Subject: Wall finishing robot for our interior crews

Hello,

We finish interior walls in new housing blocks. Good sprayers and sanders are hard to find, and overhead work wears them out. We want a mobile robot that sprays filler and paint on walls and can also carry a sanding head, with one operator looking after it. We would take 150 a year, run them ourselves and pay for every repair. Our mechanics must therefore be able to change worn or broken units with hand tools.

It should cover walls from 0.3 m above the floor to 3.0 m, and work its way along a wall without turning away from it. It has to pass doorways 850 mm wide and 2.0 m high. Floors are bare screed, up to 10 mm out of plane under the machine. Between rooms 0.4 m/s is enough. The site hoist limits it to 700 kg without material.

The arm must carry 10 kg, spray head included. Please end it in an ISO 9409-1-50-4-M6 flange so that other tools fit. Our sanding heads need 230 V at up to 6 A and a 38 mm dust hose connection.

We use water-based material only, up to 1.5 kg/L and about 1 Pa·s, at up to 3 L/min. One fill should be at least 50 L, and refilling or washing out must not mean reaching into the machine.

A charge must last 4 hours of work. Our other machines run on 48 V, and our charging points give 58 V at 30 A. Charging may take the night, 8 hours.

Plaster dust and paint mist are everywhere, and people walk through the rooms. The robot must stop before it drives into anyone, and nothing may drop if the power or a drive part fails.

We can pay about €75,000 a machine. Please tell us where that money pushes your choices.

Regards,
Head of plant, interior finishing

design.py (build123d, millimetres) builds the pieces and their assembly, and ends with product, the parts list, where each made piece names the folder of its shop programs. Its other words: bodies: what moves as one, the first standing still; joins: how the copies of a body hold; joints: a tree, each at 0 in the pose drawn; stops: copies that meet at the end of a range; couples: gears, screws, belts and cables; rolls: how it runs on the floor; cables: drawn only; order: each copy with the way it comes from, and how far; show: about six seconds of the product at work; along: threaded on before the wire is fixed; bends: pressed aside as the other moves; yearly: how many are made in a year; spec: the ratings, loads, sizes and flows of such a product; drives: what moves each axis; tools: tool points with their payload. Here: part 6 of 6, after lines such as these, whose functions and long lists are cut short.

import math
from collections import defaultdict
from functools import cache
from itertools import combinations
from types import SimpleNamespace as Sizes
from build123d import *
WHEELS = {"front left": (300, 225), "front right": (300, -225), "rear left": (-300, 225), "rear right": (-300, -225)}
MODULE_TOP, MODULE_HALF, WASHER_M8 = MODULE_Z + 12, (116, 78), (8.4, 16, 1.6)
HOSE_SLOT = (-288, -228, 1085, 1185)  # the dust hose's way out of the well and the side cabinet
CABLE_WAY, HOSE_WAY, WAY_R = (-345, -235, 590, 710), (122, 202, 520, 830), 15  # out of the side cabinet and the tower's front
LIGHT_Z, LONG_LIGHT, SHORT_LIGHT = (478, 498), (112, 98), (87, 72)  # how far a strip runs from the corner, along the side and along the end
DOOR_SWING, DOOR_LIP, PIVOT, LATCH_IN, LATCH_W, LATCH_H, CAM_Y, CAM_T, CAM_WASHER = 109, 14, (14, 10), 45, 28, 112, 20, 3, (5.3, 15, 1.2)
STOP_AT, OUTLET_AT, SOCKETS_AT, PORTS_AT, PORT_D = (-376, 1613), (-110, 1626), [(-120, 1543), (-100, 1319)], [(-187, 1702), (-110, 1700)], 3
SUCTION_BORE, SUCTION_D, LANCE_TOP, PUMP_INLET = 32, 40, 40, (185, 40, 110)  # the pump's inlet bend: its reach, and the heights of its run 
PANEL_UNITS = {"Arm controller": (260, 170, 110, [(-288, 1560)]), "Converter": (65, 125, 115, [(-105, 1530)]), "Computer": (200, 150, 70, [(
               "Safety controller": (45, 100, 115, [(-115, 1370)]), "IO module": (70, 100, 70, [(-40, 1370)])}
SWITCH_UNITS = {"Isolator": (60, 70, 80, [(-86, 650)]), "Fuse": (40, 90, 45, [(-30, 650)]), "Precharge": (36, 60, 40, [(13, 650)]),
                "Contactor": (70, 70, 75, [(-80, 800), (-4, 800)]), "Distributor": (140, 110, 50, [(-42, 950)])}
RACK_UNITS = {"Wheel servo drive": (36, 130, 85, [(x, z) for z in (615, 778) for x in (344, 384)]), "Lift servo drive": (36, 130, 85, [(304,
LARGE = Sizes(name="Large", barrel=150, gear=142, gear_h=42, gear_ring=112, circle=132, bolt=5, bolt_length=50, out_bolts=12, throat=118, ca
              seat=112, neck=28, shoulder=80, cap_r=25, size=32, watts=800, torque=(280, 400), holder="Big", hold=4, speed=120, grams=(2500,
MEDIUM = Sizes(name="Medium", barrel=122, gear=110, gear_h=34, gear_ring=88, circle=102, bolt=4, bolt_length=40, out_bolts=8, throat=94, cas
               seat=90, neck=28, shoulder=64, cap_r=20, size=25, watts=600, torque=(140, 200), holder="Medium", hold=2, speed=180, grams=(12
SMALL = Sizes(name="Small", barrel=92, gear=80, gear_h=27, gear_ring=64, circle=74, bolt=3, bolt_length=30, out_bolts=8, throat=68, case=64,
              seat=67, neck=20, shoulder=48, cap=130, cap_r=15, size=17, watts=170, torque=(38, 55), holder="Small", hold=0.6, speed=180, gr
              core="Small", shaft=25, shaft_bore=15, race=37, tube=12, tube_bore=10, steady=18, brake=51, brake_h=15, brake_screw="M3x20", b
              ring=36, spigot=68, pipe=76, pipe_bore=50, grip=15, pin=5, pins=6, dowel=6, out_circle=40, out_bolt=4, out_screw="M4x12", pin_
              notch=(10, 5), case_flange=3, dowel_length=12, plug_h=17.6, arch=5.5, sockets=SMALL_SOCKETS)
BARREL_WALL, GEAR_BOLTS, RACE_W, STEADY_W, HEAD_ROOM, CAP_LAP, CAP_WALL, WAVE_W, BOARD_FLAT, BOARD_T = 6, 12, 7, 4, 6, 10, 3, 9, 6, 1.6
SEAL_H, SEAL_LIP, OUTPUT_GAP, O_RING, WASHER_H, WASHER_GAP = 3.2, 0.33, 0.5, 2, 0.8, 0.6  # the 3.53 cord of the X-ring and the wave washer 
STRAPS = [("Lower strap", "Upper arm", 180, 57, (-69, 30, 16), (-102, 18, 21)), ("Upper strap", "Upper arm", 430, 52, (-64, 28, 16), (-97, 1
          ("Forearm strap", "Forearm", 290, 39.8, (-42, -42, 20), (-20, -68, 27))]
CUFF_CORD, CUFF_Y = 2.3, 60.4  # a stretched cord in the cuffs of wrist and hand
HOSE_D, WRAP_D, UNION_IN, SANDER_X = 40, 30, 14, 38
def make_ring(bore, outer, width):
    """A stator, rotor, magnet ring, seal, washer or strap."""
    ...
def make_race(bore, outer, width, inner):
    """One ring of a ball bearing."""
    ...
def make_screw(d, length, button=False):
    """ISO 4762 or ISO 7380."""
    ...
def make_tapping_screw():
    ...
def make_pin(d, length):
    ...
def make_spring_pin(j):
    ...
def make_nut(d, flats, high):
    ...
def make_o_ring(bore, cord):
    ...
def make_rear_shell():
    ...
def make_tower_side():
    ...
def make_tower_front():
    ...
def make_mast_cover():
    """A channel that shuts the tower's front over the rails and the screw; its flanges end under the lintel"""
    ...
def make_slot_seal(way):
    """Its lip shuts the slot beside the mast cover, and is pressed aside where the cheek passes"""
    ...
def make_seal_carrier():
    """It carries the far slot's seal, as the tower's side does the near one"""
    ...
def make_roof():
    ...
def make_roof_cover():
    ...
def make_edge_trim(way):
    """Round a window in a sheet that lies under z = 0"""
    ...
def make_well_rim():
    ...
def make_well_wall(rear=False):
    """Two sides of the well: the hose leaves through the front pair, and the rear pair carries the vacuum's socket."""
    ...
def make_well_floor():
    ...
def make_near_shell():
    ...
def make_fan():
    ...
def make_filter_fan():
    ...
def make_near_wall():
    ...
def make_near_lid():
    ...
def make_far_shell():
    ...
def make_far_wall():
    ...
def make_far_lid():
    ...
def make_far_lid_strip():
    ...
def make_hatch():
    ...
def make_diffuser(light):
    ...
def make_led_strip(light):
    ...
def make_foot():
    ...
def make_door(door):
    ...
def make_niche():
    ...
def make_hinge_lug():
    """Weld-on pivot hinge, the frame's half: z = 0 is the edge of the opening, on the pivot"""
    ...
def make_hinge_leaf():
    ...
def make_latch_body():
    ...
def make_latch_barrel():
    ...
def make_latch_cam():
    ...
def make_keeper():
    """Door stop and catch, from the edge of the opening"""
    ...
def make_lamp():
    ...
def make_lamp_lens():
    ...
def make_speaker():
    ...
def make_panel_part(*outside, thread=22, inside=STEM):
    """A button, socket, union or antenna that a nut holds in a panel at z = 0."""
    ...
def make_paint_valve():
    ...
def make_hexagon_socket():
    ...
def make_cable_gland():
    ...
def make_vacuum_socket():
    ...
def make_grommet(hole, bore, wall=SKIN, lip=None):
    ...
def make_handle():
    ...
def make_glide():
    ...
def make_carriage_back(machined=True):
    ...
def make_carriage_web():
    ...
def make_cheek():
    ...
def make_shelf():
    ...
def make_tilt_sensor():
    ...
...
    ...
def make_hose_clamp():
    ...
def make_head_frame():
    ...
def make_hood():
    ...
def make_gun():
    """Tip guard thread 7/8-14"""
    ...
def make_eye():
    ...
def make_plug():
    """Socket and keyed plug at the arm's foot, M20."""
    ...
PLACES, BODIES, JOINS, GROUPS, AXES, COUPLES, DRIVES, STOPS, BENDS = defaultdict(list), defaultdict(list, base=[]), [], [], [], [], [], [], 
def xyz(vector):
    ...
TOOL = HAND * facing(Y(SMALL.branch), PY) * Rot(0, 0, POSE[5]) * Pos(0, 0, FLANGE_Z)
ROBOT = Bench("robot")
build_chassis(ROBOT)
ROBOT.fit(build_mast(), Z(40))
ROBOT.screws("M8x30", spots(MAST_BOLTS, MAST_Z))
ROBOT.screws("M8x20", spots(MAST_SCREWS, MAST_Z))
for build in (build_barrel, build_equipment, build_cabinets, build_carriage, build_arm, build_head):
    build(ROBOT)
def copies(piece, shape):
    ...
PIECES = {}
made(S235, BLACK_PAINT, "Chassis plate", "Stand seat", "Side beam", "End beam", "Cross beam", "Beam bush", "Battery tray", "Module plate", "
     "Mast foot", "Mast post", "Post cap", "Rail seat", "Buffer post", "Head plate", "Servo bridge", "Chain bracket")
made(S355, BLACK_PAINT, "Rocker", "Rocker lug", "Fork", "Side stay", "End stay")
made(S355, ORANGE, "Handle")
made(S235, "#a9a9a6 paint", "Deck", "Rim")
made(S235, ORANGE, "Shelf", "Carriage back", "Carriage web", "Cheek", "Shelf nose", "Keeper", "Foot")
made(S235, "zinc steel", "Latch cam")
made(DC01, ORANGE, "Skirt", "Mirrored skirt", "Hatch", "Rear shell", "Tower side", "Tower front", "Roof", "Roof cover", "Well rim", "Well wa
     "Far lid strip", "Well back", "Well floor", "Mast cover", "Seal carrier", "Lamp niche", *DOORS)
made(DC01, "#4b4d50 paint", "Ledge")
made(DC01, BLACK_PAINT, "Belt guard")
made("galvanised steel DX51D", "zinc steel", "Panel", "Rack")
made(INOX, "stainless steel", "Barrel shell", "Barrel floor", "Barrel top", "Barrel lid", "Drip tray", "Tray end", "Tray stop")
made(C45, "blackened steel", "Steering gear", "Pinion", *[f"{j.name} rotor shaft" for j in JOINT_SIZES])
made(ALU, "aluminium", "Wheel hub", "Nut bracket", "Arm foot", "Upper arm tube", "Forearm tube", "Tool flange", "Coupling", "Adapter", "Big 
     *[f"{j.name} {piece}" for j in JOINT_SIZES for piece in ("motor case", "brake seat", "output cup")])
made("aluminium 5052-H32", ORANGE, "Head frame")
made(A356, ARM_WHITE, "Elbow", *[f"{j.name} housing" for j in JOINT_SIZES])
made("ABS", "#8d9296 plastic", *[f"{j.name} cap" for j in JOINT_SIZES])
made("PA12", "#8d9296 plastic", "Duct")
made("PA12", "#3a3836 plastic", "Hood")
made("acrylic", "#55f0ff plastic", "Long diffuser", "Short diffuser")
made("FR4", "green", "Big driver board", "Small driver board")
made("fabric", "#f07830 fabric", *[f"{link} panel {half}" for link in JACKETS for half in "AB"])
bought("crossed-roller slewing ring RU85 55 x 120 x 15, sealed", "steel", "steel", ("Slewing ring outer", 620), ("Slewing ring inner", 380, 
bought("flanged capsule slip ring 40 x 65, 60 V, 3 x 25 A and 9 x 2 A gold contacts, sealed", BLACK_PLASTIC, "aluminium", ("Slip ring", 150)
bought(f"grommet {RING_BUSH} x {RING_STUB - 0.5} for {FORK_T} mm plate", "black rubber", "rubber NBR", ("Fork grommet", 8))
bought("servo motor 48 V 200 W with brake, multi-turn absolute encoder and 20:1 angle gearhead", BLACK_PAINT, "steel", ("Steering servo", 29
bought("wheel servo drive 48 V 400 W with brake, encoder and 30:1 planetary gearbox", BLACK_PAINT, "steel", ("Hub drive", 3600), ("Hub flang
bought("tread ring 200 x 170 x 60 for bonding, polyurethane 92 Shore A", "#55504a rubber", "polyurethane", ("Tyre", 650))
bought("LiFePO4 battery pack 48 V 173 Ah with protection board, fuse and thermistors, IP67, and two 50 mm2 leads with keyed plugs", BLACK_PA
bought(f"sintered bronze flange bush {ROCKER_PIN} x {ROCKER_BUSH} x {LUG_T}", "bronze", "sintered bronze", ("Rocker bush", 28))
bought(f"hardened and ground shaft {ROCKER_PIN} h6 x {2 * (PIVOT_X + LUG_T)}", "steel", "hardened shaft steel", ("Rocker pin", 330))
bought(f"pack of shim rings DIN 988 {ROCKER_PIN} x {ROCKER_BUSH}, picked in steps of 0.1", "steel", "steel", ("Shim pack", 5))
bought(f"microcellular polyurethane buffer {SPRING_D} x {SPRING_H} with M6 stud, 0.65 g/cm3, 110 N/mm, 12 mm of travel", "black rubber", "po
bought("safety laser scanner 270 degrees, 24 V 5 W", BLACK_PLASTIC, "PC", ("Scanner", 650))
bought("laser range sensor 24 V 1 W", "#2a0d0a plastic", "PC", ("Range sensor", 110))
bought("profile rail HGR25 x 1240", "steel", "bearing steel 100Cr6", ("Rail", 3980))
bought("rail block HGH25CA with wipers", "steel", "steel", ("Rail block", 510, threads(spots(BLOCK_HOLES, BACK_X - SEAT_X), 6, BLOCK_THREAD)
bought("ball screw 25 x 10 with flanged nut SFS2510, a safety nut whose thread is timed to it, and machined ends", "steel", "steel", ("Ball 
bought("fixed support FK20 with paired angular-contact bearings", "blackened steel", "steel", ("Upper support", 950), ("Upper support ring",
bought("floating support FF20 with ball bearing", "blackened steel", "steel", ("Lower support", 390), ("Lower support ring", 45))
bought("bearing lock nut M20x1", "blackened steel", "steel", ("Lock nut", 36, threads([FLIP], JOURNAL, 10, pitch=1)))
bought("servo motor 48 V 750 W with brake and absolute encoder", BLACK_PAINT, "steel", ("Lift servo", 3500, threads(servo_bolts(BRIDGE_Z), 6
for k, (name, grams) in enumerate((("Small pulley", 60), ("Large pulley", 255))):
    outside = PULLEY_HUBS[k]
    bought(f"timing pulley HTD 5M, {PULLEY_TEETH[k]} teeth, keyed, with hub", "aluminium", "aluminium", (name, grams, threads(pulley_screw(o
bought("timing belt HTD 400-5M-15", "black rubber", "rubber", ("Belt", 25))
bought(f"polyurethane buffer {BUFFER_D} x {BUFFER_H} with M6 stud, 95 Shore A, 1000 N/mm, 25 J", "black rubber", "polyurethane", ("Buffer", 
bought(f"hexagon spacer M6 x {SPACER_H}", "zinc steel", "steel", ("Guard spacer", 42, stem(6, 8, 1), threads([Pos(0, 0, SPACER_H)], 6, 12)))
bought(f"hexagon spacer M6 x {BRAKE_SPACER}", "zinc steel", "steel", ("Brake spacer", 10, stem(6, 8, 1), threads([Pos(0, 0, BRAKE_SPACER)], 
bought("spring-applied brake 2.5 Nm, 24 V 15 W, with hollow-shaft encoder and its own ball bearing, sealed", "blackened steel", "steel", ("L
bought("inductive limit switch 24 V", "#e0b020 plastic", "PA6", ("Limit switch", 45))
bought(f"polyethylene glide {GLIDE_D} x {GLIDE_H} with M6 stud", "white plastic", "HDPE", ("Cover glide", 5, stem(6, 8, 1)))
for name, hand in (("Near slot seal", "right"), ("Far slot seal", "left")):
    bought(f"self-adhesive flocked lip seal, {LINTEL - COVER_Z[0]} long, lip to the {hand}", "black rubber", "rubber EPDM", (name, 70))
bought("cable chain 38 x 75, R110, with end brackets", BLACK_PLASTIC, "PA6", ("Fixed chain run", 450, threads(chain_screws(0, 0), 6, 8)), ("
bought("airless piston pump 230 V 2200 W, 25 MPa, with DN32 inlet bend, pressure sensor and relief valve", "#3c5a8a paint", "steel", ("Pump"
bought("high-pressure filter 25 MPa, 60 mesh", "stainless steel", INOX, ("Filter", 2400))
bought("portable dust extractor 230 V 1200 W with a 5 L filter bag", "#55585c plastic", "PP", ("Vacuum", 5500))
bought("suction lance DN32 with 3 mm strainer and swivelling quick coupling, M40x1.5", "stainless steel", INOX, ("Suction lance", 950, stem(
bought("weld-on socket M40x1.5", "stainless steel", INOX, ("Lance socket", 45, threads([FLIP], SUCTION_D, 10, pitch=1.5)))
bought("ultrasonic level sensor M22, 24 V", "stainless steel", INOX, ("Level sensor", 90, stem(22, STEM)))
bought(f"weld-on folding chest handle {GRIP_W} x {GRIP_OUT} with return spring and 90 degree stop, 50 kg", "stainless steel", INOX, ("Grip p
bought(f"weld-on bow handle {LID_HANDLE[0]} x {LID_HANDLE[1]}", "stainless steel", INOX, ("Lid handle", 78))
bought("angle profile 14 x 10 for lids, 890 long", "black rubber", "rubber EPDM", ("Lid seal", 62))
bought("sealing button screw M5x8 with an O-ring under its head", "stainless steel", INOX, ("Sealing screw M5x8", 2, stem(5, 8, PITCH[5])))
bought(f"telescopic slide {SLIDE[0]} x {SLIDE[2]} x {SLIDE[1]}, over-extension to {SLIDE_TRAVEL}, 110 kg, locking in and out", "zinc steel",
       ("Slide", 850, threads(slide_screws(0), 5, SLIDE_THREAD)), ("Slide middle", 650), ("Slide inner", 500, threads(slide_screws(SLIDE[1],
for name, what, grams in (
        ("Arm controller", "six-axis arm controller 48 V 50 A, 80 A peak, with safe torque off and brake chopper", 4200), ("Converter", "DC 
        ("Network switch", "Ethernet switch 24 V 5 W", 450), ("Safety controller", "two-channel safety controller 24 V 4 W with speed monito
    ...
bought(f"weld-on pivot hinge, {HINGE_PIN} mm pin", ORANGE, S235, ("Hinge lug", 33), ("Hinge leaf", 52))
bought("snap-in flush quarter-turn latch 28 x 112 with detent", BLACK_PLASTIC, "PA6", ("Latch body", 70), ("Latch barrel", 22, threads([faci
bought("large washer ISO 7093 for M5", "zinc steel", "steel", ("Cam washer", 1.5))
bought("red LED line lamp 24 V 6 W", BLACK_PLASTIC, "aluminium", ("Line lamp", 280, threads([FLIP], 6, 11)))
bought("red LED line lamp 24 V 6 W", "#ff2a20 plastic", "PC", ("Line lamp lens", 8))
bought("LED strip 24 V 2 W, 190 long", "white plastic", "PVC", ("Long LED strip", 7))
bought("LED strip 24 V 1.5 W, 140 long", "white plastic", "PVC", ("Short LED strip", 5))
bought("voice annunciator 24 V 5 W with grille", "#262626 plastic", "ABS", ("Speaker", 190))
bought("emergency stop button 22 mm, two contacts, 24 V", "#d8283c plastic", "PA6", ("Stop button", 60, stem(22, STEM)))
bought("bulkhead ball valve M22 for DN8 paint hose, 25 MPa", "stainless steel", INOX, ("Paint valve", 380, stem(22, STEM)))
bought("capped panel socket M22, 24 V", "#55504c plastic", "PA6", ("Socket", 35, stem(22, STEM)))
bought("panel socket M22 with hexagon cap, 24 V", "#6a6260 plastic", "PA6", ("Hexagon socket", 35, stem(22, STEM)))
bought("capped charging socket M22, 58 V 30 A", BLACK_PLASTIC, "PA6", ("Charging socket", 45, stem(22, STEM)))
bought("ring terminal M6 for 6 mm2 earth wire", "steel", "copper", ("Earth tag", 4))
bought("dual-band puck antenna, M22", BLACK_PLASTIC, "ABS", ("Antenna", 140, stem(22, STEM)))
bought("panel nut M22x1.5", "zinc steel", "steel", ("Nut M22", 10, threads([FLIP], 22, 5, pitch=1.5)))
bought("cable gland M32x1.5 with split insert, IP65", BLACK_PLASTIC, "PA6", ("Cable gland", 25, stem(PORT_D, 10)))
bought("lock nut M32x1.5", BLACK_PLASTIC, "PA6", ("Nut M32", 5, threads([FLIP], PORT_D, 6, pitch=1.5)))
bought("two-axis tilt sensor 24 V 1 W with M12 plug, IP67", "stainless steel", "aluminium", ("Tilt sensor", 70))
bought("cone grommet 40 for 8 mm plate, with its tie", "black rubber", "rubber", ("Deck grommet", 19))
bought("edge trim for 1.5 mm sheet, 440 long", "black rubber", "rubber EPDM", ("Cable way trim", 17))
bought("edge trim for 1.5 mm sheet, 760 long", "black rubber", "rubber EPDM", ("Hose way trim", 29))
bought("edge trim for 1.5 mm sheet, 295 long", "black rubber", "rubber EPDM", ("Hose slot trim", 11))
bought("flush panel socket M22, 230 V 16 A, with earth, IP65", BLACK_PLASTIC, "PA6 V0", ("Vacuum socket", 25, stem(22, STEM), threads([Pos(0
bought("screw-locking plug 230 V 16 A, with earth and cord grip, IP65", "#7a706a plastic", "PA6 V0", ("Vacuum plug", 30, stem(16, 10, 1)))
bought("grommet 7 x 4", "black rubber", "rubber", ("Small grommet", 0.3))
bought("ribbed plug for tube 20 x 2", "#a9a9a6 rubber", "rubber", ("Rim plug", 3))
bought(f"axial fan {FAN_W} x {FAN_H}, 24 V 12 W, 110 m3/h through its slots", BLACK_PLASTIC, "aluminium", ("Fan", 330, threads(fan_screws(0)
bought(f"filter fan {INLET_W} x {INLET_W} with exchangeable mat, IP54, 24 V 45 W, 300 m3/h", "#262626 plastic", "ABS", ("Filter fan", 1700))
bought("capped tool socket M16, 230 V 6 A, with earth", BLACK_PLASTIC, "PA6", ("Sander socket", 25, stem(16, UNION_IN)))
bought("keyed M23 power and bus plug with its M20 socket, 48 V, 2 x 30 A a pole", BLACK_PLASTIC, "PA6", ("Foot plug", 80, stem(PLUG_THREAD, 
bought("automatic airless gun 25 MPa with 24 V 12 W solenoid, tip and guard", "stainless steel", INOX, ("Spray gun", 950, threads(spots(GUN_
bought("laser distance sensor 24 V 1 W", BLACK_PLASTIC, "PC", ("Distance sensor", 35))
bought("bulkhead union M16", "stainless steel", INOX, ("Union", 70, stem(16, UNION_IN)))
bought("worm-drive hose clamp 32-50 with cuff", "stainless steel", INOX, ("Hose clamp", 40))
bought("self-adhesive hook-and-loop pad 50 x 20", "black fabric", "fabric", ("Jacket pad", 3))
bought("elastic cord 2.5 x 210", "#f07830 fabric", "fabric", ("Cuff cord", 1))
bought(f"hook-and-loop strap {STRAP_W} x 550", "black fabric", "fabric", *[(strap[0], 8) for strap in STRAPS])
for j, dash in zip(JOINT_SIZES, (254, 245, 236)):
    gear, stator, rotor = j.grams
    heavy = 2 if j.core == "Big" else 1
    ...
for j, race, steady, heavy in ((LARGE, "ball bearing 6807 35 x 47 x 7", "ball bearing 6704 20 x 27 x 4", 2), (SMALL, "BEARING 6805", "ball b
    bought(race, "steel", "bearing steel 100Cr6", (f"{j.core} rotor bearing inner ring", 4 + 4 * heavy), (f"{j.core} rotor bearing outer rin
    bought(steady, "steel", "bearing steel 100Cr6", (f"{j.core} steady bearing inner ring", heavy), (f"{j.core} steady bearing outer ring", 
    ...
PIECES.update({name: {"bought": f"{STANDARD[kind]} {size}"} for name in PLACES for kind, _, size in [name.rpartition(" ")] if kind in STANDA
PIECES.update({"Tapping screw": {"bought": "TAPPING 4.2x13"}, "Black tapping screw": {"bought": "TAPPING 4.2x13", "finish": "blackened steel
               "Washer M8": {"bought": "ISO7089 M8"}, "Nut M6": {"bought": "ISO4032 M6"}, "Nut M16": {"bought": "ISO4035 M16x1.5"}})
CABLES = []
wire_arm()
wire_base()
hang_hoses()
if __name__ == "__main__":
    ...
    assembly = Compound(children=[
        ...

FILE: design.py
        *copies("Barrel lid", make_barrel_lid()),  # Barrel lid
        *copies("Lid seal", make_lid_seal()),  # Lid seal
        *copies("Lid handle", make_lid_handle()),  # Lid handle
        *copies("Grip plate", make_grip_plate()),  # Grip plate
        *copies("Lance socket", make_ring(SUCTION_D, SUCTION_D + 8, 10)),  # Lance socket
        *copies("Suction lance", make_lance()),  # Suction lance
        *copies("Nut M22", make_nut(22, 27, 5)),  # Nut M22
        *copies("Level sensor", make_panel_part((30, 0), (30, 30, 2), (0, 30))),  # Level sensor
        *copies("Union", make_panel_part((22, 0), (22, 8, 1), (14, 8), (14, 14), (20, 14, 1), (20, 32, 1), (12, 32), (12, 46), (0, 46), thread=16, inside=UNION_IN)),  # Union
        *copies("Nut M16", make_nut(16, 24, 8)),  # Nut M16
        *copies("Barrel grip", make_barrel_grip()),  # Barrel grip
        *copies("Pump", make_pump()),  # Pump
        *copies("Filter", make_filter()),  # Filter
        *copies("Panel", make_panel()),  # Panel
        *copies("Arm controller", make_unit(PANEL_UNITS["Arm controller"])),  # Arm controller
        *copies("Converter", make_unit(PANEL_UNITS["Converter"])),  # Converter
        *copies("Computer", make_unit(PANEL_UNITS["Computer"])),  # Computer
        *copies("Network switch", make_unit(PANEL_UNITS["Network switch"])),  # Network switch
        *copies("Safety controller", make_unit(PANEL_UNITS["Safety controller"])),  # Safety controller
        *copies("IO module", make_unit(PANEL_UNITS["IO module"])),  # IO module
        *copies("Isolator", make_unit(SWITCH_UNITS["Isolator"])),  # Isolator
        *copies("Fuse", make_unit(SWITCH_UNITS["Fuse"])),  # Fuse
        *copies("Contactor", make_unit(SWITCH_UNITS["Contactor"])),  # Contactor
        *copies("Precharge", make_unit(SWITCH_UNITS["Precharge"])),  # Precharge
        *copies("Distributor", make_unit(SWITCH_UNITS["Distributor"])),  # Distributor
        *copies("Rack", make_rack()),  # Rack
        *copies("Wheel servo drive", make_unit(RACK_UNITS["Wheel servo drive"])),  # Wheel servo drive
        *copies("Lift servo drive", make_unit(RACK_UNITS["Lift servo drive"])),  # Lift servo drive
        *copies("Inverter", make_inverter()),  # Inverter
        *copies("Mains box", make_unit(RACK_UNITS["Mains box"])),  # Mains box
        *copies("Hatch", make_hatch()),  # Hatch
        *copies("Foot", make_foot()),  # Foot
        *copies("Short diffuser", make_diffuser(SHORT_LIGHT)),  # Short diffuser
        *copies("Short LED strip", make_led_strip(SHORT_LIGHT)),  # Short LED strip
        *copies("Rear shell", make_rear_shell()),  # Rear shell
        *copies("Rear door", make_door("Rear door")),  # Rear door
        *copies("Hinge lug", make_hinge_lug()),  # Hinge lug
        *copies("Hinge leaf", make_hinge_leaf()),  # Hinge leaf
        *copies("Keeper", make_keeper()),  # Keeper
        *copies("Lamp niche", make_niche()),  # Lamp niche
        *copies("Small grommet", make_grommet(7, 4)),  # Small grommet
        *copies("Line lamp", make_lamp()),  # Line lamp
        *copies("Line lamp lens", make_lamp_lens()),  # Line lamp lens
        *copies("Latch body", make_latch_body()),  # Latch body
        *copies("Latch barrel", make_latch_barrel()),  # Latch barrel
        *copies("Latch cam", make_latch_cam()),  # Latch cam
        *copies("Cam washer", make_ring(*CAM_WASHER)),  # Cam washer
        *copies("Well rim", make_well_rim()),  # Well rim
        *copies("Well wall", make_well_wall()),  # Well wall
        *copies("Well back", make_well_wall(rear=True)),  # Well back
        *copies("Vacuum socket", make_vacuum_socket()),  # Vacuum socket
        *copies("Vacuum plug", make_panel_part((32, 0), (32, 14), (26, 14), (26, 26, 3), (0, 26), thread=16, inside=10)),  # Vacuum plug
        *copies("Hose slot trim", make_edge_trim(HOSE_SLOT)),  # Hose slot trim
        *copies("Well floor", make_well_floor()),  # Well floor
        *copies("Tower side", make_tower_side()),  # Tower side
        *copies("Tower front", make_tower_front()),  # Tower front
        *copies("Roof", make_roof()),  # Roof
        *copies("Handle", make_handle()),  # Handle
        *copies("Cable way trim", make_edge_trim(CABLE_WAY)),  # Cable way trim
        *copies("Hose way trim", make_edge_trim(HOSE_WAY)),  # Hose way trim
        *copies("Roof cover", make_roof_cover()),  # Roof cover
        *copies("Tapping screw", make_tapping_screw()),  # Tapping screw
        *copies("Black tapping screw", make_tapping_screw()),  # Black tapping screw
        *copies("Antenna", make_panel_part((82, 0), (82, 10), (76, 15), (0, 16))),  # Antenna
        *copies("Charging socket", make_panel_part((34, 0), (34, 4), (30, 4), (30, 12, 2), (0, 12))),  # Charging socket
        *copies("Upper door", make_door("Upper door")),  # Upper door
        *copies("Switch door", make_door("Switch door")),  # Switch door
        *copies("Long diffuser", make_diffuser(LONG_LIGHT)),  # Long diffuser
        *copies("Long LED strip", make_led_strip(LONG_LIGHT)),  # Long LED strip
        *copies("Speaker", make_speaker()),  # Speaker
        *copies("Stop button", make_panel_part((30, 0), (30, 8), (22, 10), (22, 16), (40, 18), (40, 26, 3), (26, 31), (0, 32))),  # Stop button
        *copies("Paint valve", make_paint_valve()),  # Paint valve
        *copies("Socket", make_panel_part((30, 0), (30, 5), (25, 5), (25, 10), (28, 10), (28, 22, 2), (0, 22))),  # Socket
        *copies("Hexagon socket", make_hexagon_socket()),  # Hexagon socket
        *copies("Cable gland", make_cable_gland()),  # Cable gland
        *copies("Nut M32", make_nut(PORT_D, 41, 6)),  # Nut M32
        *copies("Chain bracket", make_chain_bracket()),  # Chain bracket
        *copies("Nut M6", make_nut(6, 10, 5.2)),  # Nut M6
        *copies("Near shell", make_near_shell()),  # Near shell
        *copies("Near wall", make_near_wall()),  # Near wall
        *copies("Near lid", make_near_lid()),  # Near lid
        *copies("Side door", make_door("Side door")),  # Side door
        *copies("Far shell", make_far_shell()),  # Far shell
        *copies("Far wall", make_far_wall()),  # Far wall
        *copies("Far lid", make_far_lid()),  # Far lid
        *copies("Far lid strip", make_far_lid_strip()),  # Far lid strip
        *copies("Far door", make_door("Far door")),  # Far door
        *copies("Fan", make_fan()),  # Fan
        *copies("Filter fan", make_filter_fan()),  # Filter fan
        *copies("Vacuum", make_vacuum()),  # Vacuum
        *copies("Shelf", make_shelf()),  # Shelf
        *copies("Carriage back", make_carriage_back()),  # Carriage back
        *copies("Carriage web", make_carriage_web()),  # Carriage web
        *copies("Mast cover", make_mast_cover()),  # Mast cover
        *copies("Cover glide", make_glide()),  # Cover glide
        *copies("Seal carrier", make_seal_carrier()),  # Seal carrier
        *copies("Near slot seal", make_slot_seal(-1)),  # Near slot seal
        *copies("Far slot seal", make_slot_seal(1)),  # Far slot seal
        *copies("Cheek", make_cheek()),  # Cheek
        *copies("Shelf nose", make_shelf_nose()),  # Shelf nose
        *copies("Fixed chain run", make_chain(moving=0)),  # Fixed chain run
        *copies("Moving chain run", make_chain(moving=1)),  # Moving chain run
        *copies("Dowel 8x24", make_pin(8, 24)),  # Dowel 8x24
        *copies("Arm foot", make_arm_foot()),  # Arm foot
        *copies("Foot plug", make_plug()),  # Foot plug
        *copies("Tilt sensor", make_tilt_sensor()),  # Tilt sensor
        *copies("Large rotor shaft", make_rotor_shaft(LARGE)),  # Large rotor shaft
        *copies("Large rotor", make_rotor(LARGE)),  # Large rotor
        *copies("Big rotor bearing inner ring", make_race(LARGE.shaft, LARGE.race, RACE_W, inner=True)),  # Big rotor bearing inner ring
        *copies("Big rotor bearing outer ring", make_race(LARGE.shaft, LARGE.race, RACE_W, inner=False)),  # Big rotor bearing outer ring
        *copies("Large motor case", make_motor_case(LARGE)),  # Large motor case
        *copies("Large stator", make_stator(LARGE)),  # Large stator
        *copies("Big wave washer", make_wave_washer(LARGE)),  # Big wave washer
        *copies("Large brake seat", make_brake_seat(LARGE)),  # Large brake seat
        *copies("Big brake", make_brake(LARGE)),  # Big brake
        *copies("Big brake hub", make_brake_hub(LARGE)),  # Big brake hub
        *copies("Large housing", make_housing(LARGE)),  # Large housing
        *copies("Large reducer case", make_reducer_case(LARGE)),  # Large reducer case
        *copies("Large reducer output", make_reducer_output(LARGE)),  # Large reducer output
        *copies("Large wave generator", make_wave_generator(LARGE)),  # Large wave generator
        *copies("Large output cup", make_output_cup(LARGE)),  # Large output cup
        *copies("Big cable tube", make_cable_tube(LARGE)),  # Big cable tube
        *copies("Large seal", make_seal(LARGE)),  # Large seal
        *copies("Big steady bearing inner ring", make_race(LARGE.tube, LARGE.steady, STEADY_W, inner=True)),  # Big steady bearing inner ring
        *copies("Big steady bearing outer ring", make_race(LARGE.tube, LARGE.steady, STEADY_W, inner=False)),  # Big steady bearing outer ring
        *copies("Big rotor encoder ring", make_encoder_ring(LARGE, on_rotor=True)),  # Big rotor encoder ring
        *copies("Big output encoder ring", make_encoder_ring(LARGE, on_rotor=False)),  # Big output encoder ring
        *copies("Big post", make_post(LARGE)),  # Big post
        *copies("Big encoder head", make_encoder_head(LARGE)),  # Big encoder head
        *copies("Big cable bush", make_grommet(LARGE.board_hole, LARGE.bundle, BOARD_T, 2)),  # Big cable bush
        *copies("Big driver board", make_driver_board(LARGE)),  # Big driver board
        *copies("Large O-ring", make_o_ring(LARGE.step - 3, O_RING)),  # Large O-ring
        *copies("Large cap", make_cap(LARGE)),  # Large cap
        *copies("Medium rotor shaft", make_rotor_shaft(MEDIUM)),  # Medium rotor shaft
        *copies("Medium rotor", make_rotor(MEDIUM)),  # Medium rotor
        *copies("Medium motor case", make_motor_case(MEDIUM)),  # Medium motor case
        *copies("Medium stator", make_stator(MEDIUM)),  # Medium stator
        *copies("Medium brake seat", make_brake_seat(MEDIUM)),  # Medium brake seat
        *copies("Medium brake", make_brake(MEDIUM)),  # Medium brake
        *copies("Medium brake hub", make_brake_hub(MEDIUM)),  # Medium brake hub
        *copies("Medium housing", make_housing(MEDIUM)),  # Medium housing
        *copies("Medium reducer case", make_reducer_case(MEDIUM)),  # Medium reducer case
        *copies("Medium reducer output", make_reducer_output(MEDIUM)),  # Medium reducer output
        *copies("Medium wave generator", make_wave_generator(MEDIUM)),  # Medium wave generator
        *copies("Medium output cup", make_output_cup(MEDIUM)),  # Medium output cup
        *copies("Medium seal", make_seal(MEDIUM)),  # Medium seal
        *copies("Medium O-ring", make_o_ring(MEDIUM.step - 3, O_RING)),  # Medium O-ring
        *copies("Medium cap", make_cap(MEDIUM)),  # Medium cap
        *copies("Small rotor shaft", make_rotor_shaft(SMALL)),  # Small rotor shaft
        *copies("Small rotor", make_rotor(SMALL)),  # Small rotor
        *copies("Small rotor bearing inner ring", make_race(SMALL.shaft, SMALL.race, RACE_W, inner=True)),  # Small rotor bearing inner ring
        *copies("Small rotor bearing outer ring", make_race(SMALL.shaft, SMALL.race, RACE_W, inner=False)),  # Small rotor bearing outer ring
        *copies("Small motor case", make_motor_case(SMALL)),  # Small motor case
        *copies("Small stator", make_stator(SMALL)),  # Small stator
        *copies("Small wave washer", make_wave_washer(SMALL)),  # Small wave washer
        *copies("Small brake seat", make_brake_seat(SMALL)),  # Small brake seat
        *copies("Small brake", make_brake(SMALL)),  # Small brake
        *copies("Small brake hub", make_brake_hub(SMALL)),  # Small brake hub
        *copies("Small housing", make_housing(SMALL)),  # Small housing
        *copies("Small reducer case", make_reducer_case(SMALL)),  # Small reducer case
        *copies("Small reducer output", make_reducer_output(SMALL)),  # Small reducer output
        *copies("Small wave generator", make_wave_generator(SMALL)),  # Small wave generator
        *copies("Small output cup", make_output_cup(SMALL)),  # Small output cup
        *copies("Small cable tube", make_cable_tube(SMALL)),  # Small cable tube
        *copies("Small seal", make_seal(SMALL)),  # Small seal
        *copies("Small steady bearing inner ring", make_race(SMALL.tube, SMALL.steady, STEADY_W, inner=True)),  # Small steady bearing inner ring
        *copies("Small steady bearing outer ring", make_race(SMALL.tube, SMALL.steady, STEADY_W, inner=False)),  # Small steady bearing outer ring
        *copies("Small rotor encoder ring", make_encoder_ring(SMALL, on_rotor=True)),  # Small rotor encoder ring
        *copies("Small output encoder ring", make_encoder_ring(SMALL, on_rotor=False)),  # Small output encoder ring
        *copies("Small post", make_post(SMALL)),  # Small post
        *copies("Small encoder head", make_encoder_head(SMALL)),  # Small encoder head
        *copies("Small cable bush", make_grommet(SMALL.board_hole, SMALL.bundle, BOARD_T, 2)),  # Small cable bush
        *copies("Small driver board", make_driver_board(SMALL)),  # Small driver board
        *copies("Small O-ring", make_o_ring(SMALL.step - 3, O_RING)),  # Small O-ring
        *copies("Small cap", make_cap(SMALL)),  # Small cap
        *copies("Tool flange", make_tool_flange()),  # Tool flange
        *copies("Spring pin 8x16", make_spring_pin(LARGE)),  # Spring pin 8x16
        *copies("Spring pin 6x12", make_spring_pin(SMALL)),  # Spring pin 6x12
        *copies("Upper arm tube", make_arm_tube(LARGE, UPPER_TUBE)),  # Upper arm tube
        *copies("Elbow", make_elbow()),  # Elbow
        *copies("Forearm tube", make_arm_tube(SMALL, FOREARM_TUBE)),  # Forearm tube

        *copies("Jacket pad", make_jacket_pad()),  # Jacket pad
        *copies("Shoulder panel A", make_jacket_panel("Shoulder", 1)),  # Shoulder panel A
        *copies("Shoulder panel B", make_jacket_panel("Shoulder", -1)),  # Shoulder panel B
        *copies("Upper arm panel A", make_jacket_panel("Upper arm", 1)),  # Upper arm panel A
        *copies("Upper arm panel B", make_jacket_panel("Upper arm", -1)),  # Upper arm panel B
        *copies("Lower strap", make_strap(STRAPS[0])),  # Lower strap
        *copies("Upper strap", make_strap(STRAPS[1])),  # Upper strap
        *copies("Forearm panel A", make_jacket_panel("Forearm", 1)),  # Forearm panel A
        *copies("Forearm panel B", make_jacket_panel("Forearm", -1)),  # Forearm panel B
        *copies("Forearm strap", make_strap(STRAPS[2])),  # Forearm strap
        *copies("Cuff cord", make_ring(SMALL.pipe, SMALL.pipe + 2 * CUFF_CORD, CUFF_CORD)),  # Cuff cord
        *copies("Wrist panel A", make_jacket_panel("Wrist", 1)),  # Wrist panel A
        *copies("Wrist panel B", make_jacket_panel("Wrist", -1)),  # Wrist panel B
        *copies("Hand panel A", make_jacket_panel("Hand", 1)),  # Hand panel A
        *copies("Hand panel B", make_jacket_panel("Hand", -1)),  # Hand panel B
        *copies("Dowel 6x16", make_pin(6, 16)),  # Dowel 6x16
        *copies("Coupling", make_coupling()),  # Coupling
        *copies("Duct", make_duct()),  # Duct
        *copies("Sander socket", make_panel_part((22, 0), (22, 22, 2), (0, 22), thread=16, inside=UNION_IN)),  # Sander socket
        *copies("Hose clamp", make_hose_clamp()),  # Hose clamp
        *copies("Head frame", make_head_frame()),  # Head frame
        *copies("Spray gun", make_gun()),  # Spray gun
        *copies("Distance sensor", make_eye()),  # Distance sensor
        *copies("Hood", make_hood()),  # Hood
        *copies("Adapter", make_adapter()),  # Adapter
        *copies("Button screw M3x8", make_screw(3, 8, button=True)),  # Button screw M3x8
        *copies("Button screw M4x10", make_screw(4, 10, button=True)),  # Button screw M4x10
        *copies("Button screw M5x8", make_screw(5, 8, button=True)),  # Button screw M5x8
        *copies("Button screw M5x10", make_screw(5, 10, button=True)),  # Button screw M5x10
        *copies("Button screw M6x12", make_screw(6, 12, button=True)),  # Button screw M6x12
        *copies("Screw M3x12", make_screw(3, 12)),  # Screw M3x12
        *copies("Screw M3x20", make_screw(3, 20)),  # Screw M3x20
        *copies("Screw M3x30", make_screw(3, 30)),  # Screw M3x30
        *copies("Screw M4x8", make_screw(4, 8)),  # Screw M4x8
        *copies("Screw M4x10", make_screw(4, 10)),  # Screw M4x10
        *copies("Screw M4x12", make_screw(4, 12)),  # Screw M4x12
        *copies("Screw M4x20", make_screw(4, 20)),  # Screw M4x20
        *copies("Screw M4x30", make_screw(4, 30)),  # Screw M4x30
        *copies("Screw M4x40", make_screw(4, 40)),  # Screw M4x40
        *copies("Screw M4x50", make_screw(4, 50)),  # Screw M4x50
        *copies("Screw M5x10", make_screw(5, 10)),  # Screw M5x10
        *copies("Screw M5x12", make_screw(5, 12)),  # Screw M5x12
        *copies("Screw M5x20", make_screw(5, 20)),  # Screw M5x20
        *copies("Screw M5x40", make_screw(5, 40)),  # Screw M5x40
        *copies("Screw M5x50", make_screw(5, 50)),  # Screw M5x50
        *copies("Screw M6x8", make_screw(6, 8)),  # Screw M6x8
        *copies("Screw M6x10", make_screw(6, 10)),  # Screw M6x10
        *copies("Screw M6x12", make_screw(6, 12)),  # Screw M6x12
        *copies("Screw M6x16", make_screw(6, 16)),  # Screw M6x16
        *copies("Screw M6x20", make_screw(6, 20)),  # Screw M6x20
        *copies("Screw M6x25", make_screw(6, 25)),  # Screw M6x25
        *copies("Screw M6x30", make_screw(6, 30)),  # Screw M6x30
        *copies("Screw M8x12", make_screw(8, 12)),  # Screw M8x12
        *copies("Screw M8x16", make_screw(8, 16)),  # Screw M8x16
        *copies("Screw M8x20", make_screw(8, 20)),  # Screw M8x20
        *copies("Screw M8x25", make_screw(8, 25)),  # Screw M8x25
        *copies("Screw M8x30", make_screw(8, 30)),  # Screw M8x30
        *copies("Washer M8", make_ring(*WASHER_M8)),  # Washer M8
        *copies("Screw M8x45", make_screw(8, 45)),  # Screw M8x45
    ])

product = {
    "name": "Wall finishing robot", "yearly": 150, "pieces": PIECES, "bodies": dict(BODIES), "joins": JOINS, "joints": AXES, "stops": STOPS, "bends": BENDS, "couples": COUPLES, "drives": DRIVES,
    "rolls": {"along": [0, 1, 0], "wheels": [[f"{wheel} wheel", f"Tyre-{k + 1}"] for k, wheel in enumerate(WHEELS)]},
    "tools": [{"on": "Tool flange-1", "at": xyz(TOOL.position), "payload_kg": 10}],
    # 48 V, 200 A in 50 mm2: battery, fuse, isolator and two contactors in series to the distributor, whose minus bar takes the battery's second lead.
    #   The precharge bridges the second contactor for 1 s before it closes. Only the joints' boards (7 W) then draw current, so the bus comes to 46.5 V.
    #   Branch fuses: arm controller 50 A in 10 mm2, each of the five drives 32 A in 4 mm2, inverter 125 A in 35 mm2. The charging socket has 30 A, ahead of the contactors.
    # 24 V, 20 A: the converter, on a 15 A fuse ahead of the contactors. It feeds computer, network switch, safety controller, IO module and the logic of the drives and the arm controller.
    # 230 V, 17 A: the inverter, behind its breaker and residual-current trip, feeds the mains box. Pump (16 A), vacuum (10 A) and, by the yellow cable, the socket for a sanding head (6 A)
    #   each have a breaker, a contactor and an earth core there; the socket is dead unless the robot sands.
    #   The earth has a tag and screw of its own on the deck. Feet, hinges and screws bond the cabinets, doors and arm, and the paint hose's braid the gun; the paint is masked there.
    # 12 V, 5 V and 3.3 V: made on each joint's driver board.
    # J1 to J6: motor, brake and encoder head each have a lead to their joint's board; 48 V and the bus run through the chain to the foot plug, and on from board to board. J6's switch ends the bus.
    #   The bus lead carries both torque-off channels. Either stops the bridge and lets the brake close, without the board's processor.
    #   The arm controller holds the tool's centre no further than 1.18 m out from J2's axis, which keeps J2 within its rated 280 Nm with 10 kg. Beyond that it may only pass.
    # Steering, wheel and lift servos: one hybrid cable each from their drive, with motor, brake and encoder cores. A wheel's cable passes the slip ring in its steering axis.
    # Safety controller: both scanners and the stop button's two channels. It allows 0.5 m/s and 0.75 m/s2 only with the lift down and the arm folded; at work 0.2 m/s and 0.3 m/s2.
    #   Both are under half of what lifts a front wheel off the rocker's triangle (1.6 m/s2, and 0.7 m/s2 with the lift up and the rated load out sideways). A stop brakes on these ramps, and pump and gun stop at once.
    #   After 0.7 s it takes the torque off every drive and joint, opens the mains box's and both 48 V contactors, whose mirror contacts it watches, and lets the brakes close.
    #   The scanners' fields, which allow for 0.17 m of braking, do so before a hand can reach the lift or the arm. It shuts the lift brake at once if the screw's encoder shows the lift running away.
    # IO module: limit switches, range, level, tilt and pressure sensors, the inverter's start, the mains box's three coils, lamps, LED strips, speaker, fans, sockets and, by the grey lead, the gun's solenoid and the distance sensor.
    # Paint: barrel, strainer, lance, pump, filter, valve, hose, whip and gun, and from the pump's relief valve back to the barrel. Dust: duct, corrugated hose, vacuum.
    "cables": CABLES,
    "order": GROUPS + ROBOT.steps,
    "show": [{"light": True, "seconds": 0.3},
             {"move": {"J1": 12, "J2": 12, "J3": -22, "J4": -7, "J5": 8, "J6": -7, "lift": 240}, "seconds": 1.4},
             {"move": {"lift": -330, "J2": 22, "J3": -16, "J4": -23}, "seconds": 2.2},
             {"move": {"roll": 350}, "seconds": 1},
             {"move": {f"{wheel} steering": 90 for wheel in WHEELS}, "seconds": 0.6},
             {"move": {"J1": 0, "J2": 0, "J3": 0, "J4": 0, "J5": 0, "J6": 0, "lift": 0}, "seconds": 1.5}],
    "spec": {"grams": 550000,
             "volts": 48, "run_hours": 4}}
